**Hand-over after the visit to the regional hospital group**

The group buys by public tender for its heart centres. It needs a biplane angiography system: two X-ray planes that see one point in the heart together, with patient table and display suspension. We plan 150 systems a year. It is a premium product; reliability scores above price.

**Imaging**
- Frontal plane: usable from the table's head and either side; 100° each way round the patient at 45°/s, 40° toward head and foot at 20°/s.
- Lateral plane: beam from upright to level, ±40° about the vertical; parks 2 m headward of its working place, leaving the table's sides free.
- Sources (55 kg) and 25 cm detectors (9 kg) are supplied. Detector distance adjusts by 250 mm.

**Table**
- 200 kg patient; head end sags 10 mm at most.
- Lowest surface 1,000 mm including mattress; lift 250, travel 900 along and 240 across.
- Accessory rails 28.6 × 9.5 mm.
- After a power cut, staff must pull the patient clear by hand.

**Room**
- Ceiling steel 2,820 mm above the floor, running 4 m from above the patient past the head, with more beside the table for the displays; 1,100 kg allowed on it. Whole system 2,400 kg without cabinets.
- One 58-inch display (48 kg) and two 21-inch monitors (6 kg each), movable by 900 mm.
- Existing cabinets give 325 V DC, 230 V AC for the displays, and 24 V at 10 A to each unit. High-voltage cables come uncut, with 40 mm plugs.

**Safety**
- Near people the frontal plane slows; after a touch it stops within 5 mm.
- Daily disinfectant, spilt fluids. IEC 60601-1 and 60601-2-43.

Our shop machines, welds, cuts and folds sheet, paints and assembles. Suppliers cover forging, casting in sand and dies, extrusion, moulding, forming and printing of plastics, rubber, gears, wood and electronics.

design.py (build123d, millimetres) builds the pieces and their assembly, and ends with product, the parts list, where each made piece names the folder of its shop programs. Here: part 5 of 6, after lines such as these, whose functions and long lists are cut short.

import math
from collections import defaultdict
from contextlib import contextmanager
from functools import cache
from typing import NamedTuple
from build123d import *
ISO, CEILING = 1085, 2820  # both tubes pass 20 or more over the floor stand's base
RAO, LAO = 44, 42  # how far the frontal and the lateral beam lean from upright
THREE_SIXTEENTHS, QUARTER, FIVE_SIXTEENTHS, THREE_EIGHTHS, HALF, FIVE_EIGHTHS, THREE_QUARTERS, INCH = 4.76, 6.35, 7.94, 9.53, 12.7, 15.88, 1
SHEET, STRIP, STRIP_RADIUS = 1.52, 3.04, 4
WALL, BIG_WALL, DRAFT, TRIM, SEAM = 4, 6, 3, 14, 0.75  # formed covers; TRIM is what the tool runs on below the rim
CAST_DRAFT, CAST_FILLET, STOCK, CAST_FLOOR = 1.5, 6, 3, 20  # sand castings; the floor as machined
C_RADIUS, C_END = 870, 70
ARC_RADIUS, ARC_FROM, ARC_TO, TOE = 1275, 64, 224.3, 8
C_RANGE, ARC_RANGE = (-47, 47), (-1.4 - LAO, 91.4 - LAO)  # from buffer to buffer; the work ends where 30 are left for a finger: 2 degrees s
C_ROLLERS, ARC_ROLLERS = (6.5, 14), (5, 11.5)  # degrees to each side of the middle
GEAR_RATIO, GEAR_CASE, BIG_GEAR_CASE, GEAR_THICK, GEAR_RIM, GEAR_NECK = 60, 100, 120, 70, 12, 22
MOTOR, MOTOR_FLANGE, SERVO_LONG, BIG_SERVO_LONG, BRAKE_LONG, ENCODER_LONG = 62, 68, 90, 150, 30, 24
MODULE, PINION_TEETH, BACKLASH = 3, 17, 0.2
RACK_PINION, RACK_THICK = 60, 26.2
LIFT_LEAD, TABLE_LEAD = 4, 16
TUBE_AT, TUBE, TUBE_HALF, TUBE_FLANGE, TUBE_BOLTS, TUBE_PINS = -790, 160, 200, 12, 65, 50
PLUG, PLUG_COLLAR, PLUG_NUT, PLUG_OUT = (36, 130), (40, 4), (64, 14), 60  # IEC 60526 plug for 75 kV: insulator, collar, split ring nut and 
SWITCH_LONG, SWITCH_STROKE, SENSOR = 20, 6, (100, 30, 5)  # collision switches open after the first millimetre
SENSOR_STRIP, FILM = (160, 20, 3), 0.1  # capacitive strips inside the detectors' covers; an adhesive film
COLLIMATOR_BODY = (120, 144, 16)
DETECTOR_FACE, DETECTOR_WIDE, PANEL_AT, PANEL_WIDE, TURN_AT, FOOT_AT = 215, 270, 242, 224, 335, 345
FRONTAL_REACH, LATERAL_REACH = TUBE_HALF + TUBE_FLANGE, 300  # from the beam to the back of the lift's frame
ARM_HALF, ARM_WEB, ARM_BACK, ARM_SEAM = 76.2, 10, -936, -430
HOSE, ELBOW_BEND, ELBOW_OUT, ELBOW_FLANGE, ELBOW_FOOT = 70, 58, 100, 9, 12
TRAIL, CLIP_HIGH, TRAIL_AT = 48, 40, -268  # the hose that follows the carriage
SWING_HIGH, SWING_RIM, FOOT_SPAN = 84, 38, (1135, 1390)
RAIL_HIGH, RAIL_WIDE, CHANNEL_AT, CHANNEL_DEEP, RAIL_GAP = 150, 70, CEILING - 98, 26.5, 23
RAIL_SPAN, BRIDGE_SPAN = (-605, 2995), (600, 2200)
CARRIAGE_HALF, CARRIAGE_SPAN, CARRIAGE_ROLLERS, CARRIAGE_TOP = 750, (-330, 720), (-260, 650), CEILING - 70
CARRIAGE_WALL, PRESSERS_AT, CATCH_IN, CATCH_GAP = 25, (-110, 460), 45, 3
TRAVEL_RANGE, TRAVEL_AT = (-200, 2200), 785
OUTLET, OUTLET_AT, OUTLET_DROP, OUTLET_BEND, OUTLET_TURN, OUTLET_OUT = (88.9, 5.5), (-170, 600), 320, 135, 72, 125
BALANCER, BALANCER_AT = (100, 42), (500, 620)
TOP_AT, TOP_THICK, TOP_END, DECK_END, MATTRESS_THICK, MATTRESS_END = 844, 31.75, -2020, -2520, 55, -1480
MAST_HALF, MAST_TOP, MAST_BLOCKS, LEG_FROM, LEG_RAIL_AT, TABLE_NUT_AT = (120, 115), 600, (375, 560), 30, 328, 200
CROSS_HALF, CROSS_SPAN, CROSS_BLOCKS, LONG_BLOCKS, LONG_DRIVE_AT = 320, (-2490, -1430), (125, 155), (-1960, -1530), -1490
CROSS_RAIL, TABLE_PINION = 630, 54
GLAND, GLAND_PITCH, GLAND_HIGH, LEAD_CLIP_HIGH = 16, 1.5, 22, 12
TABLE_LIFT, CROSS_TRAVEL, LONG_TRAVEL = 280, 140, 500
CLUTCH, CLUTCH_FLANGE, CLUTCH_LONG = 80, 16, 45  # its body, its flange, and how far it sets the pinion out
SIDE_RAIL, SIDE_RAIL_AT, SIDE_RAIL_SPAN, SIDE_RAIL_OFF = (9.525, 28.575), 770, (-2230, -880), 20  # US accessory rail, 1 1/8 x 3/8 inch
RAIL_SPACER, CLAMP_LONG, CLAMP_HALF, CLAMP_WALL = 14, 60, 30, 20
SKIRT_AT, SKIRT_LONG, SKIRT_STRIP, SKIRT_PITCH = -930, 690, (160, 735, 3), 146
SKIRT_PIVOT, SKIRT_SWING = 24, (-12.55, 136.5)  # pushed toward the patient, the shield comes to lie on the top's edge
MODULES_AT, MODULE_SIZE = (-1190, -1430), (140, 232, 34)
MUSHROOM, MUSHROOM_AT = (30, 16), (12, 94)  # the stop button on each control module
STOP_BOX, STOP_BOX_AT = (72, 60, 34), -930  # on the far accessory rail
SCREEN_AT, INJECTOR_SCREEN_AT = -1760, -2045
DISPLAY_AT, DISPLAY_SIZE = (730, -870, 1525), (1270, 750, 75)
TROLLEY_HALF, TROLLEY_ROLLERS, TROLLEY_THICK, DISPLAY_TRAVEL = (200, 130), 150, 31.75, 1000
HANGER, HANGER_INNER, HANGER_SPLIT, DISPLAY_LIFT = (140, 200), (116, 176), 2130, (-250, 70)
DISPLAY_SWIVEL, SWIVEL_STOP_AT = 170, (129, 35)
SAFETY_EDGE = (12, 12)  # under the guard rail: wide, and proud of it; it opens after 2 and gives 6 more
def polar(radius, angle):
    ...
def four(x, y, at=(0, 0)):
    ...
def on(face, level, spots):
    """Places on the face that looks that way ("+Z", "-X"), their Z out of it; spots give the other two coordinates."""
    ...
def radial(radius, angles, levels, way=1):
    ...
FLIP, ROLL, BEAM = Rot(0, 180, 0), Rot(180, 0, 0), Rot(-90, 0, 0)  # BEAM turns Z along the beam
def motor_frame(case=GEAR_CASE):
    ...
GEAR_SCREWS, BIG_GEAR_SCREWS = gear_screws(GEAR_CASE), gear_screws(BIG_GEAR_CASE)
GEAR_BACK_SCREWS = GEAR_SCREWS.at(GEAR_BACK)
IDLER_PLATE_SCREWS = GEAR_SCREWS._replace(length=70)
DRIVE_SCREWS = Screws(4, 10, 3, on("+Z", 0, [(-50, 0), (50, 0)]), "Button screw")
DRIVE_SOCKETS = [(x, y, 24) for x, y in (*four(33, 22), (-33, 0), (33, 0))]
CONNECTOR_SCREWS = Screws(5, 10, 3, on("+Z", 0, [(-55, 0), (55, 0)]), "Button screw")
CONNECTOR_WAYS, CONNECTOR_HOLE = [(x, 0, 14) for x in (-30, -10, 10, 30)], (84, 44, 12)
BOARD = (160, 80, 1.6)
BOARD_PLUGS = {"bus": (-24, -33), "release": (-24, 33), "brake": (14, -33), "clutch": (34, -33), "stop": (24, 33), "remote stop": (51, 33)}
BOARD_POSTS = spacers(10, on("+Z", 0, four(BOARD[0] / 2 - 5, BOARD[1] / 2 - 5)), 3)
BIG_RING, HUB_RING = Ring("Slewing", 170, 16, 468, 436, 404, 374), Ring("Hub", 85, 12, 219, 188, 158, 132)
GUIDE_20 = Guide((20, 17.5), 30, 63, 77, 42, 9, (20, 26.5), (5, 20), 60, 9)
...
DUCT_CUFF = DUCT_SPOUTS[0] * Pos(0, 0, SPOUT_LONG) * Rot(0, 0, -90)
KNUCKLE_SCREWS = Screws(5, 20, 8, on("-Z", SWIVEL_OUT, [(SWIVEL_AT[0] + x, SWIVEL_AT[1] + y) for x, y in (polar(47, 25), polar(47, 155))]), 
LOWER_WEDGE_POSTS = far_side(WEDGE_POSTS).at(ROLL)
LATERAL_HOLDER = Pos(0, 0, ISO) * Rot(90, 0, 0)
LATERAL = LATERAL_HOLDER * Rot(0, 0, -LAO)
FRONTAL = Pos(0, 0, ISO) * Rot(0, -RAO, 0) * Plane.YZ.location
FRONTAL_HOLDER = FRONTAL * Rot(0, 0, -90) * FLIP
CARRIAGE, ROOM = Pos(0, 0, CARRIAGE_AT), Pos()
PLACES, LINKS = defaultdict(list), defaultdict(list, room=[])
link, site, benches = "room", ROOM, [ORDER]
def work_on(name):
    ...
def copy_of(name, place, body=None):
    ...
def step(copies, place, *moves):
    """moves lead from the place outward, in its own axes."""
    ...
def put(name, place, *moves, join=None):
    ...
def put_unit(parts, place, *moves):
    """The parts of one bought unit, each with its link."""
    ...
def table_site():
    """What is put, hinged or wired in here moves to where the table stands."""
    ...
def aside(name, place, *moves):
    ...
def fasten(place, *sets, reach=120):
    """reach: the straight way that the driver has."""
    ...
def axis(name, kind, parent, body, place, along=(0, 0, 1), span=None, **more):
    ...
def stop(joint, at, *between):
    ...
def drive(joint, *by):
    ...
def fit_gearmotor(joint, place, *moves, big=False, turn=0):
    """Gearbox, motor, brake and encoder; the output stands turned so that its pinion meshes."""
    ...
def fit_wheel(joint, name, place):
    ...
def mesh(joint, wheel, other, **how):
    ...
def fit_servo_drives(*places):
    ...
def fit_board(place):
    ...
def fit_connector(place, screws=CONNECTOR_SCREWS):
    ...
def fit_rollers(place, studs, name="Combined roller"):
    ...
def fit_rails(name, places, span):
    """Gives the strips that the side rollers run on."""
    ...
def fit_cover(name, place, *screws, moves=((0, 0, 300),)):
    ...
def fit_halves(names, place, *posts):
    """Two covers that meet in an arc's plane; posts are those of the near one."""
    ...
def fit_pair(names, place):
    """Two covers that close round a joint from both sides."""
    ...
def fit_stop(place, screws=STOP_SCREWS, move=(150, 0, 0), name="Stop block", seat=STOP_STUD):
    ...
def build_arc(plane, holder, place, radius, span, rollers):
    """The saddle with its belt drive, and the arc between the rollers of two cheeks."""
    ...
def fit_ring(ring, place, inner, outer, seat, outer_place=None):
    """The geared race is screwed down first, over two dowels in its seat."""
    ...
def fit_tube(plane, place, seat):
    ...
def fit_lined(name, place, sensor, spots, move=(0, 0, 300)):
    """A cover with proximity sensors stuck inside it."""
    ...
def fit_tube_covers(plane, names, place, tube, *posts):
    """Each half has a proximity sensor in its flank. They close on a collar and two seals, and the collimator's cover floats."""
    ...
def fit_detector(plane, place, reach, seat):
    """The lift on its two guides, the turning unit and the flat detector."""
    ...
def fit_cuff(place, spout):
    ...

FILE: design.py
def build_ceiling_stand():
    """Carriage, holder and arc are bolted together on the floor, where the screws on top are open too, and rolled into the rails as one."""
    swivel, gearbox, travel = CARRIAGE * SWIVEL_FRAME, CARRIAGE * SWIVEL_FRAME * BIG_RING.gearbox(CAST_FLOOR), CARRIAGE * TRAVEL_GEARBOX
    work_on("room")
    fit_rails("Ceiling", RAIL_FRAMES, RAIL_SPAN)
    fit_connector(RAIL_FRAMES[1] * RAIL_CONNECTOR)
    put("Hose clip", RAIL_FRAMES[1] * RAIL_CLIP.places[0])
    rack = put("Ceiling rack", RAIL_FRAMES[0] * CEILING_RACK_FRAME)
    fasten(RAIL_FRAMES[0] * CEILING_RACK_FRAME, rack_screws(CEILING_RACK))
    work_on("carriage")
    with aside("ceiling stand", ROOM, (0, -1500, 0)):
        put("Carriage", CARRIAGE)
        rollers = fit_rollers(CARRIAGE, CARRIAGE_STUDS, "Carriage roller")
        fit_rollers(CARRIAGE, PRESSER_STUDS, "Pressure roller")
        for spot in CARRIAGE_STUDS.places + PRESSER_STUDS.places:
            for name, level in (("Washer M20", CARRIAGE_WALL), ("Nut M20", CARRIAGE_WALL + STUD_WASHER[2])):
                put(name, CARRIAGE * spot * ROLL * Pos(0, 0, level))
        fasten(CARRIAGE, CATCHES)
        put("Hose clip", CARRIAGE * CARRIAGE_CLIP.places[0])
        fit_gearmotor("arc swivel", gearbox, (0, 0, -150))
        fasten(gearbox, GEAR_SCREWS)
        pinion = fit_wheel("arc swivel", "Pinion", gearbox)
        put("Travel plate", CARRIAGE * Pos(0, 0, CARRIAGE_HIGH))
        fasten(CARRIAGE, TRAVEL_PLATE_SCREWS)
        fit_gearmotor("ceiling travel", travel, (0, 0, -150))
        fasten(travel, IDLER_PLATE_SCREWS)
        mesh("ceiling travel", fit_wheel("ceiling travel", "Rack pinion", travel), rack, ratio=-360 / (math.pi * RACK_PINION), unit=True)
        put("Drive shelf", CARRIAGE * Pos(0, 0, CARRIAGE_HIGH))
        fasten(CARRIAGE, SHELF_SCREWS, TRAY_POSTS, BALANCER_POSTS)
        fit_servo_drives(*(CARRIAGE * p for p in SHELF_DRIVES))
        fit_board(CARRIAGE * SHELF_BOARD)
        fit_cover("Hose balancer", CARRIAGE * BALANCER_FRAME, BALANCER_POSTS.tops().at(CARRIAGE))
        put("Left carriage cover", CARRIAGE * TRAY_FRAME, (0, 0, 300))
        fit_cover("Right carriage cover", CARRIAGE * TRAY_FRAME, TRAY_POSTS.tops(BIG_WALL).at(CARRIAGE))
        with aside("outlet", CARRIAGE * OUTLET_FRAME):
            outlet = put("Hose outlet", CARRIAGE * OUTLET_FRAME * OUTLET_HEADING, join=("weld", put("Outlet flange", CARRIAGE * OUTLET_FRAME)))
        fasten(CARRIAGE * OUTLET_FRAME, OUTLET_SCREWS)
        fit_cuff(CARRIAGE * OUTLET_CUFF, outlet)
        work_on("lateral holder")
        with aside("lateral holder", ROOM, (0, 0, -300)):
            saddle = build_arc("Lateral", LATERAL_HOLDER, LATERAL, ARC_RADIUS, (ARC_FROM, ARC_TO), ARC_ROLLERS)
            mesh("arc swivel", pinion, fit_ring(BIG_RING, swivel, "carriage", link, saddle), ratio=-BIG_RING.teeth / PINION_TEETH)
        work_on("carriage")
        fasten(swivel, BIG_RING.inner_screws(CAST_FLOOR))
    work_on("room")
    ends = [fit_stop(rail * p) for rail in RAIL_FRAMES for p in RAIL_STOPS]
    stop("ceiling travel", TRAVEL_RANGE[1], rollers[1], ends[0])
    stop("ceiling travel", TRAVEL_RANGE[0], rollers[0], ends[1])
    work_on("lateral arc")
    duct = fit_cover("Hose duct", LATERAL, DUCT_SCREWS.at(LATERAL), moves=[(*polar(150, 274), 0)])
    fit_cover("Knuckle cap", LATERAL, KNUCKLE_SCREWS.at(LATERAL), moves=[(0, 0, -80)])
    fit_cuff(LATERAL * DUCT_CUFF, duct)
    fasten(LATERAL, ARM_POSTS, far_side(ARM_POSTS), BRACKET_POSTS, far_side(BRACKET_POSTS))
    fit_tube("lateral", LATERAL * LATERAL_TUBE, "Tube arm-1")
    fit_detector("lateral", LATERAL, LATERAL_REACH, "Detector bracket-1")
    posts = SLIDE_POSTS.at(lift_frame(LATERAL_REACH))
    fasten(LATERAL, posts)
    for name, side, strip, band in zip(("Near slide cover", "Far slide cover"), (LATERAL, LATERAL * FLIP), SLIDE_STRIPS, RUB_STRIP_FRAMES):
        shell = fit_lined(name, side, "Proximity strip", [LATERAL * strip])
        put("Rub strip", LATERAL * band, tuple(band.position), join=("glue", shell))
    fasten(LATERAL, posts.tops())
    work_on("lateral arc")
    fit_halves(("Near guide cover", "Far guide cover"), LATERAL, BRACKET_POSTS)
    posts = ARM_POSTS._replace(places=ARM_POSTS.places[:2])
    for name, s, place, screws in (("Near arm cover", "+", LATERAL, posts), ("Far arm cover", "-", LATERAL * FLIP, far_side(posts))):
        lamp = LATERAL * on(s + "Z", int(s + "1") * (ARM_HALF + ARM_POSTS.grip + WALL), [LAMP_AT])[0]
        with aside(name.lower() + " with lamp", place, (0, 0, 300)):
            put(name, place)
            put("Ready lamp", lamp)
            put("Lamp nut", lamp * Pos(0, 0, -WALL) * ROLL)
        fasten(LATERAL, screws.tops())
    fit_tube_covers("lateral", ("Near tube cover", "Far tube cover"), LATERAL, LATERAL_TUBE, ARM_POSTS._replace(places=ARM_POSTS.places[2:]), far_side(TUBE_POSTS).at(LATERAL_TUBE))
    work_on("lateral holder")
    fit_halves(("Lateral holder cover",) * 2, LATERAL_HOLDER, cheek_posts(ARC_RADIUS))
    axis("ceiling travel", "slide", "room", "carriage", Pos(0, 0, CHANNEL_AT), (0, 1, 0), TRAVEL_RANGE)
    axis("arc swivel", "hinge", "carriage", "lateral holder", swivel, span=(-45, 45))
    axis("arc slide", "hinge", "lateral holder", "lateral arc", LATERAL, (0, 0, -1), ARC_RANGE)


def build_floor_stand():
    pivot, gearbox = SWING_FRAME * ROLL, SWING_FRAME * ROLL * BIG_RING.gearbox(CAST_FLOOR)
    work_on("room")
    floor = put("Floor plate", ROOM)
    fit_connector(FLOOR_CONNECTOR)
    race = fit_ring(BIG_RING, pivot, "floor stand", "room", floor)
    work_on("floor stand")
    with aside("swing arm", ROOM, (0, 0, 60)):
        put("Swing arm", SWING_FRAME)
        fit_gearmotor("stand swing", gearbox, (0, 0, -120))
        fasten(gearbox, GEAR_SCREWS)
        mesh("stand swing", fit_wheel("stand swing", "Pinion", gearbox), race, ratio=BIG_RING.teeth / PINION_TEETH)
    fasten(pivot, BIG_RING.inner_screws(CAST_FLOOR))
    fasten(SWING_FRAME, BASE_POSTS, PIVOT_POSTS, reach=60)
    for tread in ("Pivot tread", "Trough tread"):
        put(tread, SWING_FRAME, (0, 0, 20))
    with aside("column", ROOM, (0, 0, 100)):
        foot = put("Column foot", SWING_FRAME * Pos(0, 0, SWING_HIGH))
        plate = put("Column plate", COLUMN_PLATE_FRAME, (-60, 0, 0), join=("weld", foot))
        for side in COLUMN_SIDE_FRAMES:
            put("Column side", side, (60, 60, 0), join=("weld", foot, plate))
    fasten(SWING_FRAME, COLUMN_SCREWS)
    fasten(ROOM, FRONT_POSTS)
    ratio = -HUB_RING.teeth / PINION_TEETH
    fit_gearmotor("propeller", HUB_GEARBOX, (0, 0, -200), big=True, turn=ratio * RAO)
    fasten(HUB_GEARBOX, BIG_GEAR_SCREWS)
    pinion = fit_wheel("propeller", "Pinion", HUB_GEARBOX * Rot(0, 0, ratio * RAO))
    fit_servo_drives(*(COLUMN_PLATE_FRAME * p for p in COLUMN_DRIVES))
    fit_board(COLUMN_PLATE_FRAME * COLUMN_BOARD)
    work_on("frontal holder")
    with aside("frontal holder", HUB_FRAME, (0, 0, 100)):
        saddle = build_arc("Frontal", FRONTAL_HOLDER, FRONTAL, C_RADIUS, (-C_END, C_END), C_ROLLERS)
        mesh("propeller", pinion, fit_ring(HUB_RING, HUB_FRAME, "floor stand", link, saddle, HUB_FRAME * Rot(0, 0, RAO)), ratio=ratio)
    work_on("floor stand")
    fasten(ROOM, HUB_SCREWS)
    put("Column back", BACK_PLATE_FRAME, (0, 0, -100))
    fasten(ROOM, BACK_PLATE_SCREWS, BACK_POSTS)
    put("Base cover", SWING_FRAME * BASE_COVER_FRAME, (0, 0, 135), (-400, 0, 0))
    put("Heel cover", SWING_FRAME * BASE_COVER_FRAME, (200, 0, 0))
    fasten(SWING_FRAME, BASE_SCREWS, PIVOT_COVER_SCREWS)
    fit_pair(("Left column cover", "Right column cover"), COLUMN_FRONT_FRAME)
    fasten(ROOM, FRONT_POSTS.tops(), reach=60)
    with aside("column back cover with button", COLUMN_BACK_FRAME, (0, 0, 300)):
        put("Column back cover", COLUMN_BACK_FRAME)
        put("Stop button", COLUMN_BUTTON)
        put("Button nut", COLUMN_BUTTON * Pos(0, 0, -WALL) * ROLL)
    fasten(ROOM, BACK_POSTS.tops())
    fasten(SWING_FRAME, HEEL_SCREWS)
    work_on("frontal C")
    upper, lower = (put("End wedge", FRONTAL * end) for end in C_ENDS)
    fasten(FRONTAL, END_SCREWS.at(*C_ENDS))
    fasten(FRONTAL, WEDGE_POSTS, far_side(WEDGE_POSTS), LOWER_WEDGE_POSTS, far_side(LOWER_WEDGE_POSTS))
    fit_tube("frontal", FRONTAL * FRONTAL_TUBE, lower)
    fit_detector("frontal", FRONTAL, FRONTAL_REACH, upper)
    lift = FRONTAL * lift_frame(FRONTAL_REACH)
    step([copy_of("Hood strap", lift * p) for p in STRAP_FRAMES], lift, (0, 0, -60))
    fasten(lift, STRAP_SCREWS.at(*STRAP_FRAMES))
    fit_lined("Detector hood", lift * HOOD_FRAME, "Proximity strip", [lift * p for p in HOOD_STRIPS])
    fasten(lift, HOOD_SCREWS.at(*STRAP_FRAMES))
    work_on("frontal C")
    fit_tube_covers("frontal", ("Frontal tube cover", "Far frontal tube cover"), FRONTAL, FRONTAL_TUBE, LOWER_WEDGE_POSTS, TUBE_POSTS.at(FRONTAL_TUBE))
    for body, name, place, elbow, posts, screws in (("frontal C", "guide", FRONTAL, GUIDE_ELBOW, WEDGE_POSTS, GUIDE_BRACKET_SCREWS), ("frontal holder", "holder", FRONTAL_HOLDER * FLIP, HOLDER_ELBOW, cheek_posts(C_RADIUS), HOLDER_BRACKET_SCREWS)):
        work_on(body)
        put(name.capitalize() + " elbow bracket", place)
        fasten(place, screws)
        fit_cover(f"Hose {name} cover", place, posts.tops().at(place), moves=[(0, 0, 200)])
        put_unit({"Hose elbow": body, "Elbow shell": body}, place * elbow)
        fasten(place * elbow, ELBOW_SCREWS)
        fit_cover(f"Plain {name} cover", place * FLIP, far_side(posts).tops().at(place))
    axis("stand swing", "hinge", "room", "floor stand", pivot, span=(-90, 90))
    axis("propeller", "hinge", "floor stand", "frontal holder", HUB_FRAME, span=(-120 - RAO, 120 - RAO))
    axis("C slide", "hinge", "frontal holder", "frontal C", FRONTAL, span=C_RANGE)

@table_site()
def build_table():
    gearbox, halves = PEDESTAL * TABLE_GEARBOX, [PEDESTAL * half for half in HALF_TURNS]
    work_on("room")
    base = put("Table base", PEDESTAL)
    sides = [put("Mast side", half * MAST_SIDE_FRAME, (0, 60, 0), join=("weld", base)) for half in halves]
    for half in halves:
        put("Mast web", half * MAST_WEB_FRAME, join=("weld", base, *sides))
    fit_gearmotor("table lift", gearbox, (0, 0, 2), (250, 0, 0))
    fasten(gearbox, GEAR_BACK_SCREWS, reach=520)
    fit_connector(PEDESTAL * TABLE_CONNECTOR)
    fit_servo_drives(*(PEDESTAL * MAST_WEB_FRAME * p for p in MAST_DRIVES))
    fit_board(PEDESTAL * MAST_WEB_FRAME * MAST_BOARD)
    work_on("table lift")
    with aside("ram", ROOM, (0, 0, 550)):
        screw, nut = step([copy_of("Table screw", gearbox, "table lift shaft"), copy_of("Table nut", PEDESTAL)], ROOM)
        put("Lift ram", PEDESTAL, (0, 0, 400))
        fasten(PEDESTAL, TABLE_NUT_SCREWS)
    work_on("table lift shaft")
    fasten(gearbox, HUB_SET_SCREW)
    mesh("table lift", screw, nut, ratio=-360 / TABLE_LEAD, unit=True)
    for k, half in enumerate(halves):
        work_on("room")
        blocks = step([copy_of("Guide block 30", half * p) for p in MAST_BLOCK_FRAMES], half, (60, 0, 0))
        fasten(half, GUIDE_30.block_screws().at(*MAST_BLOCK_FRAMES))
        work_on("table lift")
        with aside(f"leg {k + 1}", ROOM, (0, 0, 620)):
            put("Lift leg", half * LEG_FRAME)
            put("Guide rail 30", half * LEG_RAIL)
            fasten(half * LEG_RAIL, GUIDE_30.rail_screws())
            upper = put("Guide buffer", half * LEG_STOPS.places[1])
        lower = put("Guide buffer", half * LEG_STOPS.places[0], (0, 0, 10), (0, 150, 0))
    stop("table lift", 0, upper, blocks[1])
    stop("table lift", TABLE_LIFT, lower, blocks[0])
    work_on("room")
    for half in halves:
        fasten(half, SLEEVE_POSTS)
        fit_cover("Inner sleeve", half, SLEEVE_POSTS.tops(SHEET).at(half), moves=[(0, 250, 0)])
    fasten(PEDESTAL, PLINTH_POSTS, SOCKET_POSTS)
    plinth = put("Front plinth", PEDESTAL, (0, 400, 0))
    for k, side in enumerate(("Near", "Far")):
        put(side + " plinth seal", PEDESTAL, (0, -10, 0), (100 * (2 * k - 1), 0, 100), join=("glue", plinth))
    put("Rear plinth", PEDESTAL, (0, -400, 0))
    put("Column apron", PEDESTAL * Pos(0, 0, PLINTH_CONNECTOR.position.Z), (0, 0, 500), join=("glue", plinth))
    fasten(PEDESTAL, PLINTH_POSTS.tops())
    fit_connector(PEDESTAL * PLINTH_CONNECTOR, SOCKET_POSTS.tops(WALL + CONNECTOR_SCREWS.grip).seen_from(PLINTH_CONNECTOR))
    work_on("table lift")
    with aside("head", ROOM):
        put("Head plate", PEDESTAL * Pos(0, 0, HEAD_UNDER))
        step([copy_of("Lead clip", p) for p in HEAD_CLIPS.at(PEDESTAL).places], ROLL)
    fasten(PEDESTAL, LEG_SCREWS.at(*HALF_TURNS), RAM_SCREWS)
    for half in halves:
        fit_cover("Outer sleeve", half, HEAD_SCREWS.at(half), moves=[(0, 250, 0)])
    fasten(PEDESTAL, DUCT_POSTS)
    fit_cover("Cable box", PEDESTAL, DUCT_POSTS.tops(SHEET).at(PEDESTAL), moves=[(0, -150, 0)])
    step([copy_of("Guide block 20", PEDESTAL * p) for p in CROSS_BLOCK_FRAMES], ROOM)
    _, magnet = put_unit({"Brake base": link, "Brake magnet": link}, PEDESTAL)
    ends = [fit_stop(PEDESTAL * p, FLOAT_STOP_SCREWS, (0, 0, 80), "Float stop", FLOAT_STOP_STUD) for p in FLOAT_STOPS]
    put("Position reader", PEDESTAL * CROSS_SCALE, (0, 0, -40))
    fasten(PEDESTAL, GUIDE_20.block_screws().at(*CROSS_BLOCK_FRAMES), MAGNET_SCREWS, READER_SCREWS.at(CROSS_SCALE))
    work_on("cross slide")
    with aside("cross slide", ROOM, (-600, 0, 0)):
        put("Cross scale", PEDESTAL * CROSS_SCALE, join=("glue", put("Cross plate", Pos(0, 0, CROSS_UNDER))))
        step([copy_of("Guide rail 20", PEDESTAL * p) for p in CROSS_RAILS], ROLL)
        armature = put("Brake armature", PEDESTAL, (0, 0, -40))
        fasten(PEDESTAL, GUIDE_20.rail_screws(CROSS_RAIL).at(*CROSS_RAILS), ARMATURE_SCREWS)
        stop("table float", CROSS_TRAVEL, put("Float dog", PEDESTAL * FLOAT_DOGS[0], (0, 0, -40)), ends[0])
        fasten(PEDESTAL * FLOAT_DOGS[0], FLOAT_DOG_SCREWS)
        step([copy_of("Cable gland", p) for p in GLANDS.at(PEDESTAL).places], ROLL)
        put("Lead clip", PEDESTAL * CROSS_CLIP.places[0])
        for spot in ANVILS:
            put("Top anvil", spot, (0, 80, 0))
            cushions = [put("Block buffer", spot * p) for p in ANVIL_STUDS.places]
            fasten(spot, ANVIL_SCREWS)
        fit_gearmotor("table travel", LONG_GEARBOX, (0, 120, 0))
        fasten(LONG_GEARBOX, LONG_FOOT_SCREWS)
        put_unit({"Clutch case": link, "Clutch shaft": "table travel shaft"}, LONG_GEARBOX)
        fasten(LONG_GEARBOX, GEAR_SCREWS)
        pinion = fit_wheel("table travel", "Table pinion", LONG_GEARBOX * Pos(0, 0, CLUTCH_LONG))
        put("Pinion guard", PINION_GUARD_FRAME)
        put("Position reader", LONG_SCALE, (0, 0, -40))
        step([copy_of("Gap strip", p) for p in GAP_STRIP_FRAMES], ROOM)
        fasten(ROOM, PINION_GUARD_SCREWS.at(PINION_GUARD_FRAME), READER_SCREWS.at(LONG_SCALE), GAP_STRIP_SCREWS.at(*GAP_STRIP_FRAMES))
    stop("table float", -CROSS_TRAVEL, put("Float dog", PEDESTAL * FLOAT_DOGS[1], (-400, 0, 0)), ends[1])
    fasten(PEDESTAL * FLOAT_DOGS[1], FLOAT_DOG_SCREWS)
    step([copy_of("Guide block 20", p) for p in LONG_BLOCK_FRAMES], ROOM)
    fasten(ROOM, GUIDE_20.block_screws().at(*LONG_BLOCK_FRAMES))
    work_on("table top")
    for k, (spot, guide) in enumerate(zip(BEARER_FRAMES, LONG_RAILS)):
        with aside(f"bearer {k + 1}", ROOM, (0, -1600, 0)):
            bearer = put("Top bearer", spot)
            if k == 0:
                put("Long scale", LONG_SCALE, join=("glue", bearer))
            put("Long guide rail", guide * LONG_RAIL_AT)
            fasten(guide * LONG_RAIL_AT, GUIDE_20.rail_screws(LONG_RAIL))
        dogs = [put("Top dog", spot * p, (80, 0, 0)) for p in TOP_DOGS[k]]
        fasten(spot, TOP_DOG_SCREWS.at(*TOP_DOGS[k]))
    for end, dog, cushion in zip((LONG_TRAVEL, -LONG_TRAVEL), dogs, cushions):
        stop("table travel", end, dog, cushion)
    work_on("cross slide")
    for s, spot, screws, posts in ((1, ACCESSORY_FRAMES[0], SIDE_SCREWS, SIDE_RAIL_SCREWS), (-1, ACCESSORY_FRAMES[1], left_side(SIDE_SCREWS), left_side(SIDE_RAIL_SCREWS))):
        with aside(f"{'far' if s > 0 else 'near'} table side", spot):
            put("Table side", Plane.YZ.offset(CROSS_HALF if s > 0 else -SIDE_AT).location)
            step([copy_of("Rail spacer", p) for p in posts.places], spot)
            put("Accessory rail", spot)
            fasten(ROOM, posts)
        fasten(ROOM, screws)
    fit_cover("Tail cover", ROOM, TAIL_SCREWS, moves=[(0, -450, 0)])
    put("Stop button", STOP_BUTTON)
    put("Button nut", STOP_BUTTON * Pos(0, 0, -SHEET) * ROLL)
    work_on("table top")
    with aside("table top", ROOM, (0, 0, 60)):
        top = put("Table top", ROOM)
        mesh("table travel", pinion, put("Table rack", TABLE_RACK_FRAME), ratio=360 / (math.pi * TABLE_PINION), unit=True)
        fasten(TABLE_RACK_FRAME, rack_screws(TABLE_RACK))
    put("Foot deck", ROOM)
    fasten(ROOM, TOP_SCREWS.at(*BEARER_FRAMES), DECK_SCREWS.at(*BEARER_FRAMES))
    put("Mattress", Pos(0, 0, TOP_AT), join=("rests", top))  # on hook-and-loop tape
    axis("table lift", "slide", "room", "table lift", PEDESTAL * Pos(0, 0, MAST_TOP), span=(0, TABLE_LIFT))
    axis("table float", "slide", "table lift", "cross slide", PEDESTAL * Pos(0, 0, CROSS_UNDER), (1, 0, 0), (-CROSS_TRAVEL, CROSS_TRAVEL), holds_by=[magnet, armature])
    axis("table travel", "slide", "cross slide", "table top", PEDESTAL * Pos(0, 0, BEARER_UNDER), (0, 1, 0), (-LONG_TRAVEL, LONG_TRAVEL))


@table_site()
def fit_tableside():
    """What hangs on the near accessory rail: two screens, two control modules and the shield; and the stop box on the far one."""
    work_on("cross slide")
    for y in (INJECTOR_SCREEN_AT, SCREEN_AT, *MODULES_AT[::-1], SKIRT_AT):
        put("Rail clamp", clamp_frame(y), (0, y - SIDE_RAIL_SPAN[1] - CLAMP_LONG, 0))
        put("Star knob", clamp_frame(y) * KNOB.places[0])
    for y in MODULES_AT:
        step([copy_of("Control module", clamp_frame(y) * CLAMP_TOP), copy_of("Module stop head", clamp_frame(y) * CLAMP_TOP * Pos(*MUSHROOM_AT, MODULE_SIZE[2]))], ROOM)
        fasten(clamp_frame(y), MODULE_SCREWS)
    put("Rail clamp", FAR_CLAMP, (0, SIDE_RAIL_SPAN[1] + CLAMP_LONG - STOP_BOX_AT, 0))
    put("Star knob", FAR_CLAMP * KNOB.places[0])
    step([copy_of("Stop box", FAR_CLAMP * CLAMP_TOP), copy_of("Box stop head", FAR_CLAMP * CLAMP_TOP * Pos(STOP_BOX[0] / 2, 0, STOP_BOX[2]))], ROOM)
    fasten(FAR_CLAMP, MODULE_SCREWS)
    for name, y, long, tilt in (("Touch screen", SCREEN_AT, SCREEN_POST, TOUCH_TILT), ("Injector screen", INJECTOR_SCREEN_AT, INJECTOR_POST, INJECTOR_TILT)):
        put(name + " post", clamp_frame(y) * CLAMP_TOP)
        head = clamp_frame(y) * CLAMP_TOP * Pos(0, 0, long)
        step([copy_of(name, head), copy_of(name + " glass", head * tilt)], head)
    clamp = clamp_frame(SKIRT_AT)
    swivel = put_unit({"Swivel pin": link, "Swivel head": "shield"}, clamp * CLAMP_TOP)
    work_on("shield")
    with aside("shield", ROOM, (-200, 0, 0)):
        put("Shield bar", clamp * SKIRT_FRAME)
        for spot in STRIP_FRAMES:
            put("Shield strip", clamp * spot, (0, 0, 30))
            fasten(clamp * spot, STRIP_SCREWS)
    fasten(clamp, SKIRT_BAR_SCREWS)
    axis("shield swing", "hinge", "cross slide", "shield", clamp * CLAMP_TOP, span=SKIRT_SWING, holds_by=swivel)  # it yields to 12 N at its tip, and so spares the rail
    stop("shield swing", SKIRT_SWING[0], "Shield strip-4", "Table top-1")
    stop("shield swing", SKIRT_SWING[1], "Shield strip-1", "Control module-1")
    work_on("room")
    put("Foot switch", FOOT_SWITCH)


def build_displays():
    work_on("room")
    tracks = fit_rails("Display", BRIDGE_FRAMES, BRIDGE_SPAN)
    fit_connector(BRIDGE_FRAMES[0] * BRIDGE_CONNECTOR)
    work_on("trolley")
    with aside("trolley", ROOM, (-600, 0, 0)):
        put("Trolley plate", HANGER_AT)
        rollers = fit_rollers(HANGER_AT, TROLLEY_STUDS)
        pivot = put_unit({"Pivot inner race": link, "Pivot outer race": "hanger"}, HANGER_AT, (0, 0, -60))
        fasten(HANGER_AT, PIVOT_SCREWS, TROLLEY_POSTS, TROLLEY_LOCKS)
        _, pad = put_unit({"Drag brake": link, "Drag pad": link}, HANGER_AT * DRAG_STUD.places[0])
        buffer = put("Rail buffer", HANGER_AT * SWIVEL_STOP.places[0])
        put("Display lift drive", HANGER_AT * TROLLEY_DRIVE)
        fasten(HANGER_AT * TROLLEY_DRIVE, DRIVE_SCREWS)
        fit_board(HANGER_AT * TROLLEY_BOARD)
    work_on("room")
    ends = [fit_stop(rail * p) for rail in BRIDGE_FRAMES for p in BRIDGE_STOPS]
    stop("display travel", 0, rollers[0], ends[0])
    stop("display travel", DISPLAY_TRAVEL, rollers[1], ends[1])
    work_on("hanger")
    column = put_unit({"Hanger outer tube": link, "Hanger inner tube": "displays"}, HANGER_AT, (0, 0, -200))
    fasten(HANGER_AT, HANGER_SCREWS)
    work_on("trolley")
    for half in HALF_TURNS:
        put("Trolley cover", HANGER_AT * TROLLEY_COVER_FRAME * half, (0, 240, 0))
    fasten(HANGER_AT, TROLLEY_POSTS.tops())
    work_on("displays")
    put("Display yoke", YOKE_FRAME)
    fasten(YOKE_FRAME, YOKE_SCREWS)
    rail = put("Guard rail", YOKE_FRAME, (0, -60, 0), (0, 0, -100))
    put("Safety edge", YOKE_FRAME * SAFETY_EDGE_FRAME, (0, -120, 0), join=("glue", rail))
    step([copy_of("Rail spacer", YOKE_FRAME * p) for p in GUARD_STAY_SCREWS.places], YOKE_FRAME, (0, -40, 0))
    put_unit({"Large display": link, "Large display glass": link}, YOKE_FRAME * Pos(0, 0, THREE_EIGHTHS))
    fasten(YOKE_FRAME, GUARD_SCREWS, GUARD_STAY_SCREWS, DISPLAY_SCREWS)
    for spot in MONITOR_ARM_FRAMES:
        put("Monitor arm", YOKE_FRAME * spot, (60, 0, 0))
        fasten(YOKE_FRAME * spot, MONITOR_ARM_SCREWS)
        put_unit({"Monitor": link, "Monitor glass": link}, YOKE_FRAME * spot * MONITOR_FRAME)
        fasten(YOKE_FRAME * spot * MONITOR_FRAME, MONITOR_SCREWS)
    axis("display travel", "slide", "room", "trolley", HANGER_AT * Pos(0, 0, CHANNEL_AT), (1, 0, 0), (0, DISPLAY_TRAVEL), holds_by=[pad, tracks[0]])
    axis("display swivel", "hinge", "trolley", "hanger", HANGER_AT * Pos(0, 0, TROLLEY_UNDER), span=(-DISPLAY_SWIVEL, DISPLAY_SWIVEL), after={"display travel": DISPLAY_TRAVEL}, holds_by=pivot)  # they turn right round only when pushed clear of the table
    for end in (-DISPLAY_SWIVEL, DISPLAY_SWIVEL):
        stop("display swivel", end, pivot[1], buffer)
    axis("display lift", "slide", "hanger", "displays", HANGER_AT * Pos(0, 0, HANGER_SPLIT), span=DISPLAY_LIFT)
    for end in DISPLAY_LIFT:
        stop("display lift", end, *column[::-1])
    drive("display lift", *column)  # its brake is its self-locking screw


def copies(name, piece):
    return [place * piece for place in PLACES[name]]


# ================================================================ cables

HIGH_VOLTAGE, BUS, LEAD = 14, 8, 5
STRANDS = four(7.5, 7.5)  # anode, cathode, service loom and bus, where they run together
BIGHT = [(310, 1050, 2230), (740, 1050, 2280), (740, BALANCER_AT[1], 2220), (90, BALANCER_AT[1] + 10, 2140)]
COLOURS = ["#b9b9b4 rubber", "#b9b9b4 rubber", "black rubber", "#e07818 rubber", "#c8b030 rubber"]  # the strands, and the guard cables


class Corner(NamedTuple):
    body: str
    at: Vector
    bend: float  # 0: six diameters


def via(body, place, *spots, bend=0):
    return [Corner(body, (site * place * Pos(*spot)).position, bend) for spot in spots]


def wide(corners):
    return [c._replace(bend=4 * HOSE) for c in corners]


def plug(body, place, spot, out=28):
    return via(body, place, spot, (*spot[:2], spot[2] + out))


def at_drive(body, place, socket, out=28):
    return plug(body, place, DRIVE_SOCKETS[socket], out)


def at_board(body, place, name, out=40):
    return plug(body, place, (*BOARD_PLUGS[name], BOARD_POSTS.grip + BOARD[2]), out)


def at_motor(body, gearbox, long=SERVO_LONG, out=85, case=GEAR_CASE):
    return plug(body, gearbox * motor_frame(case), (0, 40, long), out)


def at_tube(body, tube, k):
    """Anode, cathode or service loom."""
    return plug(body, tube * [*TUBE_SOCKETS, SERVICE_SOCKET][k], (0, 0, PLUG_OUT * (k < 2)), 45)


def at_reader(body, scale, way=1, out=25):
    return plug(body, scale * on("+X" if way > 0 else "-X", 18 * way, [(0, 18 if way > 0 else 10)])[0], (0, 0, 0), out)


def at_strip(body, place, along, out=14):
    return plug(body, place, (along, 0, SENSOR_STRIP[2]), out)


def strand(corners, k, across):
    """The k-th cable of a bundle that runs along corners."""
    ways = [(b.at - a.at).normalized() for a, b in zip(corners, corners[1:])]
    side = ways[0].cross(Vector(across)).normalized()
    offset, run = side.cross(ways[0]) * STRANDS[k][0] + side * STRANDS[k][1], []
    for corner, u, v in zip(corners, ways[:1] + ways, ways + ways[-1:]):
        offset -= u * (offset.dot(u + v) / u.dot(u + v))
        run.append(corner._replace(at=corner.at + offset))
    return run


def cable(d, start, *runs, finish=COLOURS[3]):
    """From one plug along corners to another; each corner is rounded as far as its bend and its legs allow."""
    corners = [*start, *(c for run in runs[:-1] for c in run), *(runs[-1][::-1] if runs else [])]
    legs = [b.at - a.at for a, b in zip(corners, corners[1:])]
    turns = [0, *(math.tan(math.radians(u.get_angle(v)) / 2) for u, v in zip(legs, legs[1:])), 0]
    room = [leg.length / (a + b + 1e-9) for leg, a, b in zip(legs, turns, turns[1:])]
    through = []
    for k, leg in enumerate(legs):
        for n, s in ((k, 1), (k + 1, -1)):
            at = corners[n].at + leg.normalized() * s * turns[n] * min(corners[n].bend or 6 * d, *room[max(n - 1, 0) : n + 1])
            if not through or (at - Vector(through[-1][1])).length > 0.5:
                through.append([corners[n].body, [round(v, 2) for v in at], [round(v, 4) for v in leg.normalized()]])
    return {"d": d, "finish": finish, "through": through}


def hose(corners, d=HOSE):  # corrugated conduit in two shells, closed round the laid cables
    return cable(d, corners, finish="#a8a8a4 rubber")


def elbow_way(body, place, out):
    return via(body, place, (0, 0, ELBOW_BEND + 6), (ELBOW_OUT - 12, 0, ELBOW_BEND + 6), (ELBOW_OUT + out, 0, ELBOW_BEND + 6))


def chain_cables(plane, arc, place, reach, tube):
    """From the slide's drive to the lift motor, the turning unit and the detector, and on to its keypad; from the tube to its collimator; and a lead from each switch and sensor of the guards to its socket on the detector or the collimator."""
    slide, lift = plane + " slide", place * lift_frame(reach)
    drive, beam = lift * SLIDE_DRIVE, place * BEAM
    guards = ((plane + " detector", BUMPER_SWITCHES.at(beam)), (arc, COLLIMATOR_SWITCHES.at(tube)))
    return [
        *(cable(3, via(body, p, (0, 7 * s, 10), (0, 22 * s, 10), (0, 22 * s, 0)), finish=COLOURS[2]) for body, switches in guards for p, s in zip(switches.places, (-1, 1, -1, 1))),
        *(cable(3, via(arc, tube, (30, 10, s * (TUBE_SENSORS[0].position.Z - SENSOR[2])), (30, 10, s * 128), (30, 60, s * 128), (30, 116, s * 90)), plug(arc, tube * on("-Y", COLLIMATOR_NECK, [(30, s * 60)])[0], (0, 0, 0), 14), finish=COLOURS[2]) for s in (1, -1)),
        *(cable(3, plug(plane + " collimator guard", tube * p, (35, 0, SENSOR[2]), 14), plug(arc, tube * COLLIMATOR_COVER_FRAME * radial(COLLIMATOR_BODY[a % 180 > 0] / 2, [a], [45])[0], (0, 0, 0), 14), finish=COLOURS[2]) for p, a in zip(COLLIMATOR_SENSORS, COLLIMATOR_FLANKS)),
        *(cable(3, at_strip(plane + " detector", beam * p, 0, math.hypot(p.position.X, p.position.Y) - SENSOR_STRIP[2] - PANEL_WIDE / 2), finish=COLOURS[2]) for p in DETECTOR_STRIPS),
        cable(LEAD, at_drive(slide, drive, 0, 23), via(slide, lift, (700, -14, -40), (780, -14, -40)), plug(slide, lift * LIFT_MOTOR_FRAME * Pos(20, 0, 20) * Rot(0, 90, 0), (0, 0, 0), 23)),
        cable(LEAD, at_drive(slide, drive, 1), plug(slide, beam, (30, 0, FOOT_TOP + 54), 22)),
        cable(BUS, at_drive(slide, drive, 3), via(slide, beam, (0, 0, FOOT_TOP + 86)), plug(plane + " detector", beam, (0, 0, TURN_AT - THREE_EIGHTHS), 10), finish=COLOURS[2]),
        cable(3, plug(plane + " detector", beam * KEYPAD_LEAD * ROLL, (0, 0, 0), -KEYPAD_LEAD.position.X - PANEL_WIDE / 2), finish=COLOURS[2]),
        cable(LEAD, plug(arc, tube * BEAM, (98, 0, TUBE / 2), 32), plug(arc, tube * Rot(0, 90, 0), (0, TUBE / 2 + 32, 52), 10), finish=COLOURS[2]),
    ]

def frontal_cables():
    stand, holder, arc, slide = "floor stand", "frontal holder", "frontal C", "frontal slide"
    upper, lower = (COLUMN_PLATE_FRAME * p for p in COLUMN_DRIVES)
    board, side = COLUMN_PLATE_FRAME * COLUMN_BOARD, FRONTAL_HOLDER * FLIP
    saddle, lift = FRONTAL_HOLDER * saddle_frame(C_RADIUS), FRONTAL * lift_frame(FRONTAL_REACH)
    leave, enter = elbow_way(holder, side * HOLDER_ELBOW, 560), elbow_way(arc, FRONTAL * GUIDE_ELBOW, 260)[::-1]
    loop = wide([*leave[1:], *via(holder, FRONTAL, (300, -600, 230)), *via(arc, FRONTAL, (600, 60, 230)), *enter[:-1]])
    hub = [*via(stand, ROOM, (0, 1353, 820), (0, 1353, ISO), (0, 1230, ISO)), *via(holder, side, (0, 1110, 52), (0, 985, 52), (100, 985, 52), bend=48)]
    out = [*via(holder, side, (170, 985, 52), (250, 1040, 52)), leave[0], *loop, enter[-1], *via(arc, FRONTAL, (252, 640, 0), (248, 860, 0), bend=55), *via(arc, FRONTAL, *(polar(C_RADIUS + 15, a) for a in range(55, -56, -22)), bend=C_RADIUS)]
    cables = []
    for k, across in enumerate((-88, -70, 70, 88)):
        run = strand(hub + out, k, (1, 0, 0))
        rise, level = run[0].at, SWING_FRAME.position.Z + PIVOT_TREAD_AT - HIGH_VOLTAGE / 2 - 1
        floor = [*via("room", FLOOR_CONNECTOR, CONNECTOR_WAYS[k]), *via(stand, ROOM, (CONNECTOR_WAYS[k][0], 0, level), (across, 190, level), (across, 1000, level), (rise.X, rise.Y, level))]
        if k < 3:
            lane = (14, -14, 0)[k]
            wedge = via(arc, FRONTAL * FRONTAL_TUBE, (245, -45, lane), (245, 128, lane), ((140, 100, 98), (140, 100, -98), (170, 122, 30))[k], bend=45)
            cables.append(cable(HIGH_VOLTAGE, floor, run, wedge, at_tube(arc, FRONTAL * FRONTAL_TUBE, k), finish=COLOURS[k]))
    cables += [
        cable(BUS, floor, via(stand, ROOM, (30, 1345, 220)), at_drive(stand, lower, 0, 55)),
        cable(BUS, at_drive(stand, lower, 2), via(stand, SWING_FRAME, (1316, 33, 55), (900, -40, 55)), at_motor(stand, SWING_FRAME * ROLL * BIG_RING.gearbox(CAST_FLOOR))),
        cable(BUS, at_drive(stand, lower, 1), at_board(stand, board, "bus")),
        cable(BUS, at_board(stand, board, "release"), at_drive(stand, upper, 0)),
        cable(LEAD, at_board(stand, board, "stop", 60), via(stand, ROOM, (-80, 1340, 600), (-80, 1340, ISO)), plug(stand, COLUMN_BUTTON * ROLL, (0, 0, STOP_DEEP), 30), finish=COLOURS[2]),
        cable(BUS, at_drive(stand, lower, 3), at_drive(stand, upper, 2)),
        cable(BUS, at_drive(stand, upper, 1, 36), via(stand, ROOM, (40, 1324, 630)), at_motor(stand, HUB_GEARBOX, BIG_SERVO_LONG, 30, BIG_GEAR_CASE)),
        cable(BUS, at_drive(stand, upper, 3, 70), run[:5], via(holder, saddle, (-102, 58, -60)), at_drive(holder, saddle * SADDLE_DRIVE, 2, 36)),
        cable(BUS, at_drive(holder, saddle * SADDLE_DRIVE, 1, 60), via(holder, FRONTAL_HOLDER, (-168, 953, -85), (250, 953, -85)), at_motor(holder, saddle * SADDLE_GEARBOX, out=88)),
        cable(BUS, at_drive(holder, saddle * SADDLE_DRIVE, 0, 40), via(holder, side, (240, 985, 0)), run[7:17], via(arc, FRONTAL, (240, 555, 20), (200, 552, 70)), via(slide, FRONTAL, (60, 600, 70), (10, 800, 60), (10, 800, -33)), at_drive(slide, lift * SLIDE_DRIVE, 2, 90)),
        cable(LEAD, at_drive(slide, lift * SLIDE_DRIVE, 4, 102), via(slide, FRONTAL, (-2, 812, -33), (-2, 812, 50), (52, 594, 60)), via(arc, FRONTAL, (196, 540, 70), (228, 543, 12), (232, 640, -14)), run[17:], via(arc, FRONTAL * FRONTAL_TUBE, (262, -30, 0), (262, 141, 0), bend=45), plug(arc, FRONTAL * FRONTAL_TUBE * GUARD_SOCKET, (0, 0, 0), 60), finish=COLOURS[4]),
    ]
    ends = [at_drive(slide, lift * SLIDE_DRIVE, 5, 50), *(at_strip(slide, lift * p, x) for p, way in zip(HOOD_STRIPS, (1, 1, -1, -1, -1)) for x in (25, 65)[::way])]
    cables += [cable(3, a, b, finish=COLOURS[4]) for a, b in zip(ends[::2], ends[1::2])]
    return [*cables, hose(loop), *chain_cables("frontal", arc, FRONTAL, FRONTAL_REACH, FRONTAL * FRONTAL_TUBE)]


def lateral_cables():
    carriage, holder, arc, slide = "carriage", "lateral holder", "lateral arc", "lateral slide"
    drives, board, feed = [CARRIAGE * p for p in SHELF_DRIVES], CARRIAGE * SHELF_BOARD, RAIL_FRAMES[1] * RAIL_CONNECTOR
    saddle, outlet, clip = LATERAL_HOLDER * saddle_frame(ARC_RADIUS), CARRIAGE * OUTLET_FRAME * OUTLET_HEADING, RAIL_FRAMES[1] * RAIL_CLIP.places[0] * Pos(0, 0, CLIP_HIGH)
    high, apex = CARRIAGE_TOP + CLIP_HIGH, 230
    # The trailing hose rolls in a level loop from the clip on the rail to the one on the carriage; its gliders on the ceiling are left out
    trail = wide([*via("room", clip, (55, 0, 0)), *via("room", ROOM, (clip.position.X, apex, high)), *via(carriage, ROOM, (TRAIL_AT, apex, high), (TRAIL_AT, 610, high))])
    inside = via(carriage, CARRIAGE, *((x, 720, high - CARRIAGE_AT) for x in (TRAIL_AT, OUTLET_AT[0])), (*OUTLET_AT, high - CARRIAGE_AT - 10), bend=50)
    # The first hose is 2.6 m long, and the farthest pose asks for 2.0. The slack lies in a level S on the balancer's wire
    bight = [*via(carriage, ROOM, *BIGHT[:3]), *via(arc, ROOM, *BIGHT[3:])]
    first = wide([*via(carriage, outlet, outlet_run(OUTLET_OUT - 10), outlet_run(495)), *bight, *via(arc, LATERAL * DUCT_SPOUTS[0], (0, 0, 490), (0, 0, 52))])
    second = wide([*via(arc, LATERAL * DUCT_SPOUTS[1], (0, 0, 52), (0, 0, 300)), *via(arc, ROOM, (750, 298, 1282)), *via(arc, LATERAL * ARC_ENDS[0], (0, 0, 370), (0, 0, 38))])
    way_down = [*via("room", clip, (240, 0, 30), (200, 0, 30)), *trail[:-1], *inside, *via(carriage, outlet, (0, 0, OUTLET_DROP), bend=OUTLET_BEND), *first, *via(arc, LATERAL, (*SWIVEL_AT, SWIVEL_OUT)), *second, *via(arc, LATERAL, *(polar(ARC_RADIUS + 30, a) for a in range(77, 208, 26)), bend=ARC_RADIUS)]
    cables, last = [], LATERAL * lift_frame(LATERAL_REACH) * SLIDE_DRIVE

    def arm_way(turn, lane, side, end):
        return via(arc, LATERAL, (turn, turn, 13 * side), (-790, turn, 13 * side), (-600, lane, 13 * side), (-490, lane, 13 * side), (-370, lane + 10, 86 * side), (-205, end, 86 * side))

    for k in range(4):
        run = strand(way_down, k, (0, 0, 1))
        start = plug("room", feed, CONNECTOR_WAYS[k], run[0].at.X - feed.position.X - CONNECTOR_WAYS[k][2])
        if k < 3:
            arm = arm_way(-885 - 16 * k, (-835, -835, -815)[k], (-1, 1, -1)[k], (-765, -765, -735)[k])
            cables.append(cable(HIGH_VOLTAGE, start, run, arm, at_tube(arc, LATERAL * LATERAL_TUBE, k), finish=COLOURS[k]))
    cables += [
        cable(BUS, start, run[:6], via(carriage, CARRIAGE, (-137, 720, CARRIAGE_HIGH + 60)), at_drive(carriage, drives[0], 3, 34)),
        cable(BUS, at_drive(carriage, drives[0], 2), at_drive(carriage, drives[1], 4)),
        cable(BUS, at_board(carriage, board, "release"), at_drive(carriage, drives[1], 0)),
        cable(BUS, at_board(carriage, board, "bus"), at_drive(carriage, drives[1], 2)),
        cable(BUS, at_drive(carriage, drives[1], 1), via(carriage, CARRIAGE, (137, 660, CARRIAGE_HIGH + 55)), at_motor(carriage, CARRIAGE * SWIVEL_FRAME * BIG_RING.gearbox(CAST_FLOOR), out=215)),
        cable(BUS, at_drive(carriage, drives[1], 3), via(carriage, CARRIAGE, (203, 760, CARRIAGE_HIGH + 55)), at_motor(carriage, CARRIAGE * TRAVEL_GEARBOX, out=220)),
        cable(BUS, at_drive(carriage, drives[0], 0), via(carriage, CARRIAGE, (0, 52, CARRIAGE_HIGH + 55)), via(holder, saddle, (0, 52, -45), (-102, 52, -52)), at_drive(holder, saddle * SADDLE_DRIVE, 2)),
        cable(BUS, at_drive(holder, saddle * SADDLE_DRIVE, 1, 60), via(holder, saddle, (-168, 85, -84), (250, 85, -84)), at_motor(holder, saddle * SADDLE_GEARBOX, out=88)),
        cable(BUS, at_drive(carriage, drives[0], 1, 34), run[7:18], via(arc, LATERAL, (*polar(1176, 102), 0), (*polar(1180, 94), 0), (112, 1178, 0), (160, 1194, -20), (222, 1194, -50), bend=26), via(slide, LATERAL, (222, 915, -58), (222, 905, 58), (208, 760, 45), bend=26), at_drive(slide, last, 2, 45)),
        cable(LEAD, at_drive(slide, last, 4, 55), via(slide, LATERAL, (203, 760, 34), (213, 915, 52), (213, 925, -52)), via(arc, LATERAL, (218, 1194, -38), (160, 1194, -10), (112, 1168, 8), (*polar(1169, 94), 8), (*polar(1165, 100.5), 8), (*polar(1165, 100.5), SWIVEL_OUT)), run[18:], arm_way(-885, -815, 1, -735), via(arc, LATERAL, (-150, -665, 40)), plug(arc, LATERAL * LATERAL_TUBE * GUARD_SOCKET, (0, 0, 0), 40), finish=COLOURS[4]),
        cable(3, at_drive(slide, last, 5, 16), via(slide, LATERAL, (185, 665, -63)), at_strip(slide, LATERAL * SLIDE_STRIPS[1], -65, 10), finish=COLOURS[4]),
        cable(3, at_strip(slide, LATERAL * SLIDE_STRIPS[1], -25, 10), via(slide, LATERAL, (205, 705, -63), (205, 705, 63)), at_strip(slide, LATERAL * SLIDE_STRIPS[0], -25, 10), finish=COLOURS[4]),
    ]
    for s in (1, -1):
        lamp = plug(arc, LATERAL * on("-+"[s < 0] + "Z", s * (ARM_HALF + ARM_POSTS.grip + WALL - LAMP_DEEP), [LAMP_AT])[0], (0, 0, 0), 30)
        cables.append(cable(3, lamp, via(arc, LATERAL, (-760, -862, s * 54), (-340, -862, s * 54), (-290, -845, s * 84), (-190, -830, s * 86), (-175, -830, s * 69)), [], finish=COLOURS[2]))
    wire = plug(carriage, CARRIAGE * BALANCER_FRAME, (0, 0, BALANCER[1]), 350)
    return [*cables, cable(2, wire, finish="steel"), hose(trail, TRAIL), hose(first), hose(second), *chain_cables("lateral", arc, LATERAL, LATERAL_REACH, LATERAL * LATERAL_TUBE)]


@table_site()
def table_cables():
    lift, cross, white = "table lift", "cross slide", "#e8e4da rubber"
    lower, upper = (PEDESTAL * MAST_WEB_FRAME * p for p in MAST_DRIVES)
    board, sockets = PEDESTAL * MAST_WEB_FRAME * MAST_BOARD, PEDESTAL * PLINTH_CONNECTOR

    def riser(x):
        """Over the mast's top, and a hanging loop for the lift."""
        return [*via("room", PEDESTAL, (x, 160, 627), (x, 70, 627), (x, 70, 230)), *via(lift, PEDESTAL, (x, -70, 230))]

    def float_loop(name, to, high):
        """From its clip under the head plate a lead hangs in the cable box, and rises to where the cross plate grips it: no edge passes it."""
        x, level, y = RISERS[name], HEAD_UNDER - LEAD_CLIP_HIGH, max(to.position.Y, GLANDS.places[0].position.Y)
        return [*riser(x), *via(lift, PEDESTAL, (x, -70, level), (x, -222, level), bend=26), *via(lift, PEDESTAL, (x, -205, 450)), *via(cross, PEDESTAL, (to.position.X, y, 450), (to.position.X, y, high))]

    def lead(y, spot, k, *hang):
        return cable(LEAD + 2, plug(cross, clamp_frame(y) * CLAMP_TOP * spot * ROLL, (0, 0, 0), 70), via("room", PEDESTAL, *hang), plug("room", sockets, CONNECTOR_WAYS[k], 70), finish=white)

    module, pedal = Pos(70, 90), FOOT_SWITCH * on("-Y", -170, [(80, 38)])[0]
    return [
        cable(BUS, plug("room", PEDESTAL * TABLE_CONNECTOR, CONNECTOR_WAYS[3], 60), via("room", PEDESTAL, (33, 167, 70)), at_drive("room", lower, 0)),
        cable(BUS, at_drive("room", lower, 2), via("room", PEDESTAL, (-33, 167, 130), (-55, 60, 130), (-55, -250, 130)), at_motor("room", PEDESTAL * TABLE_GEARBOX, out=88)),
        cable(BUS, at_drive("room", lower, 1), at_board("room", board, "bus")),
        cable(BUS, at_board("room", board, "release"), at_drive("room", upper, 0)),
        cable(BUS, at_drive("room", lower, 5), via("room", PEDESTAL, (-45, 167, 390)), at_drive("room", upper, 2)),
        cable(LEAD, at_drive("room", lower, 3, 20), via("room", PEDESTAL, (-66, 159, 290), (-62, 159, 110), (-62, -200, 110)), plug("room", sockets * ROLL, (0, 0, 0), 70)),
        cable(LEAD, at_board("room", board, "remote stop", 36), via("room", PEDESTAL, (-100, 162, 410), (-100, 162, 180), (-56, 150, 98), (-56, -200, 98)), plug("room", sockets * ROLL, (-20, 0, 0), 85), finish=COLOURS[2]),
        cable(LEAD + 2, plug(cross, FAR_CLAMP * CLAMP_TOP * on("-Y", -STOP_BOX[1] / 2, [(STOP_BOX[0] / 2, STOP_BOX[2] / 2)])[0], (0, 0, 0), 90), via("room", PEDESTAL, (420, 500, 30), (370, -330, 30), (300, -350, 260)), plug("room", sockets, CONNECTOR_WAYS[3], 70), finish=white),
        cable(BUS, at_drive("room", upper, 1), float_loop("motor", GLANDS.places[0], CROSS_TOP + 60), at_motor(cross, LONG_GEARBOX)),
        cable(LEAD, at_board("room", board, "clutch", 30), via("room", PEDESTAL, (-66, 150, 480)), float_loop("clutch", GLANDS.places[1], CROSS_TOP + 40), plug(cross, LONG_GEARBOX * on("+X", CLUTCH / 2, [(0, 40)])[0], (0, 0, 0), 150), finish=COLOURS[2]),
        cable(LEAD, at_drive("room", upper, 4, 20), via("room", PEDESTAL, (68, 160, 520)), float_loop("reader", GLANDS.places[2], CROSS_TOP + 36), via(cross, PEDESTAL, (160, -160, CROSS_TOP + 9), (140, -57, CROSS_TOP + 9)), at_reader(cross, LONG_SCALE), finish=COLOURS[2]),
        cable(LEAD, at_drive("room", upper, 3, 20), riser(-43), via(lift, PEDESTAL, *((READER_WAY_AT[0], y, HEAD_UNDER - 18) for y in (-70, READER_WAY_AT[1] - 2)), bend=16), at_reader(lift, PEDESTAL * CROSS_SCALE, -1, 18), finish=COLOURS[2]),
        cable(LEAD, at_board("room", board, "stop"), float_loop("stop", CROSS_CLIP.places[0], CROSS_UNDER - LEAD_CLIP_HIGH), via(cross, PEDESTAL * CROSS_CLIP.places[0], (0, 70, LEAD_CLIP_HIGH)), plug(cross, STOP_BUTTON * ROLL, (0, 0, STOP_DEEP), 90), finish=COLOURS[2]),
        cable(LEAD, at_board("room", board, "brake", 30), via("room", PEDESTAL, (-55, 157, 480)), riser(-60), via(lift, PEDESTAL, (-42, -62, HEAD_TOP + 14)), plug(lift, PEDESTAL * on("-Y", MAGNET_AT - 22, [(-25, HEAD_TOP + 10)])[0], (0, 0, 0)), finish=COLOURS[2]),
        cable(LEAD + 2, plug(cross, clamp_frame(MODULES_AT[0]) * CLAMP_TOP * Pos(70, -60) * ROLL, (0, 0, 0), 80), via("room", ROOM, (-330, -1200, 10), (-60, -1280, 10), (60, -1230, 10)), plug("room", pedal, (0, 0, 0), 150), finish=white),
        cable(LEAD + 2, *(plug(cross, clamp_frame(y) * CLAMP_TOP * Pos(70, s * 60) * ROLL, (0, 0, 0), 60) for y, s in zip(MODULES_AT, (1, -1))), finish=white),
        lead(MODULES_AT[1], module, 2, (-370, 100, 30), (-370, -330, 30), (-300, -350, 260)),
        lead(SCREEN_AT, Pos(0, 0, SCREEN_POST) * TOUCH_TILT * Pos(110, -20), 1, (-400, -150, 400), (-350, -190, 60), (-340, -330, 60), (-280, -325, 255)),
        lead(INJECTOR_SCREEN_AT, Pos(0, 0, INJECTOR_POST) * INJECTOR_TILT * Pos(40, -100, 26) * BEAM, 0, (-440, -400, 620), (-400, -430, 30), (-330, -440, 30), (-230, -370, 255)),
    ]


def display_cables():
    # They run between the rails, down the hanger, and in loops behind the display that feed its lift; their gliders are left out
    feed, cables = BRIDGE_FRAMES[0] * BRIDGE_CONNECTOR, []
    backs = [YOKE_FRAME * MONITOR_ARM_FRAMES[0] * MONITOR_FRAME * Pos(110, -60), YOKE_FRAME * Pos(110, 60, THREE_EIGHTHS), YOKE_FRAME * MONITOR_ARM_FRAMES[1] * MONITOR_FRAME * Pos(-110, -60)]
    for k, y in enumerate((15, 5, -5)):
        top = [*plug("room", feed, CONNECTOR_WAYS[k], 139 - y), *via("trolley", HANGER_AT, (0, y, feed.position.Z))]
        across, low = (345, -110, -345)[k], DISPLAY_AT[2] - (120 if k == 1 else 0)
        cables.append(cable(BUS, top, via("displays", HANGER_AT, (0, y, low), (0, across, low)), plug("displays", backs[k] * ROLL, (0, 0, 0), 30 if k == 1 else 80), finish=COLOURS[2]))
    drive, board = HANGER_AT * TROLLEY_DRIVE, HANGER_AT * TROLLEY_BOARD
    edge = YOKE_FRAME * SAFETY_EDGE_FRAME * on("-Z", -SAFETY_EDGE[0] / 2, [(0, -(INCH + SAFETY_EDGE[1]) / 2)])[0]
    return [
        *cables,
        cable(BUS, plug("room", feed, CONNECTOR_WAYS[3], 51), via("trolley", drive, (150, -22, 52)), at_drive("trolley", drive, 2)),
        cable(BUS, at_drive("trolley", drive, 0), via("trolley", HANGER_AT, (-30, -88, drive.position.Z + 52)), at_board("trolley", board, "release")),
        cable(BUS, at_drive("trolley", drive, 4), at_board("trolley", board, "bus")),
        cable(LEAD, at_drive("trolley", drive, 1, 18), via("trolley", HANGER_AT, (0, -15, drive.position.Z + 42)), via("hanger", HANGER_AT * Pos(0, -15, TROLLEY_UNDER - PIVOT_HIGH - 12), (0, 0, 0), (20, 0, 0)), [], finish=COLOURS[2]),
        cable(LEAD, at_drive("trolley", drive, 3, 42), via("trolley", HANGER_AT, (-13, -8, drive.position.Z + 66)), via("displays", HANGER_AT, (-13, -8, edge.position.Z + 80)), plug("displays", edge, (0, 0, 0), 75), finish=COLOURS[4]),
    ]


# ================================================================ what each piece is made of, or bought as

WHITE, GREY, DARK, BLACK = "#e6e2d6", "#9a9b98", "#4a4a4a", "#18181a"
MADE = {
    ("aluminium 6063-T6", WHITE + " paint"): ["Frontal arc", "Lateral arc"],
    ("aluminium 6063-T6", "#b4b4b0 paint"): ["Ceiling rail", "Display rail"],
    ("alloy steel 42CrMo4", "steel"): ["Pinion"],
    ("spring steel", "steel"): ["Frontal inner track", "Frontal outer track", "Lateral inner track", "Lateral outer track"],
    ("stainless spring steel 301", "stainless steel"): ["Frontal side track", "Lateral side track", "Far side track", "Ceiling track", "Display track"],
    ("aluminium 6063-T6", "aluminium"): ["Belt comb", "Belt clamp", "Gap strip"],
    ("stainless steel 304", "stainless steel"): ["Accessory rail", "Rail spacer", "Shield bar", "Guard rail"],
    ("ductile iron", GREY + " paint"): ["Swing arm"],
    ("aluminium A356", "aluminium"): ["Frontal saddle", "Lateral saddle", "Tube arm", "Detector bracket"],
    ("aluminium A356", DARK + " paint"): ["Carriage"],
    ("aluminium 6061-T6", "aluminium"): ["End wedge", "Lift frame", "Lift slide", "Motor mount", "Frontal lift foot", "Lateral lift foot", "Detector plate", "Rail clamp", "Trolley plate", "Touch screen post", "Injector screen post", "Channel guard", "Guide elbow bracket", "Holder elbow bracket"],
    ("mild steel S235", "zinc steel"): ["End washer", "Idler plate", "Stop block", "Frontal cheek", "Lateral cheek", "Trim weight", "Hood strap", "Travel plate", "Drive shelf", "Floor plate", "Pivot tread", "Trough tread", "Lift leg", "Lift ram", "Top anvil", "Top dog", "Float stop", "Float dog", "Frontal belt anchor", "Lateral belt anchor"],
    ("structural steel S355", "zinc steel"): ["Head plate", "Cross plate"],
    ("structural steel S355", WHITE + " paint"): ["Table side"],
    ("mild steel S235", GREY + " paint"): ["Column foot", "Column plate", "Column side", "Column back", "Table base", "Mast side", "Mast web", "Top bearer"],
    ("mild steel S235", WHITE + " paint"): ["Outer sleeve", "Cable box", "Tail cover"],
    ("mild steel S235", DARK + " paint"): ["Inner sleeve", "Hose outlet", "Outlet flange"],
    ("mild steel S235", BLACK + " paint"): ["Display yoke", "Monitor arm"],
    ("phenolic laminate", "#c4c4c2 plastic"): ["Foot deck"],
    ("foam", "#16222c plastic"): ["Mattress"],
    ("PA12", WHITE + " plastic"): ["Arc toe", "Arc end cap", "Hose duct", "Knuckle cap", "Pinion guard"],
    ("PC", WHITE + " plastic"): ["Beam window"],
    ("foam", GREY + " rubber"): ["Collimator collar"],
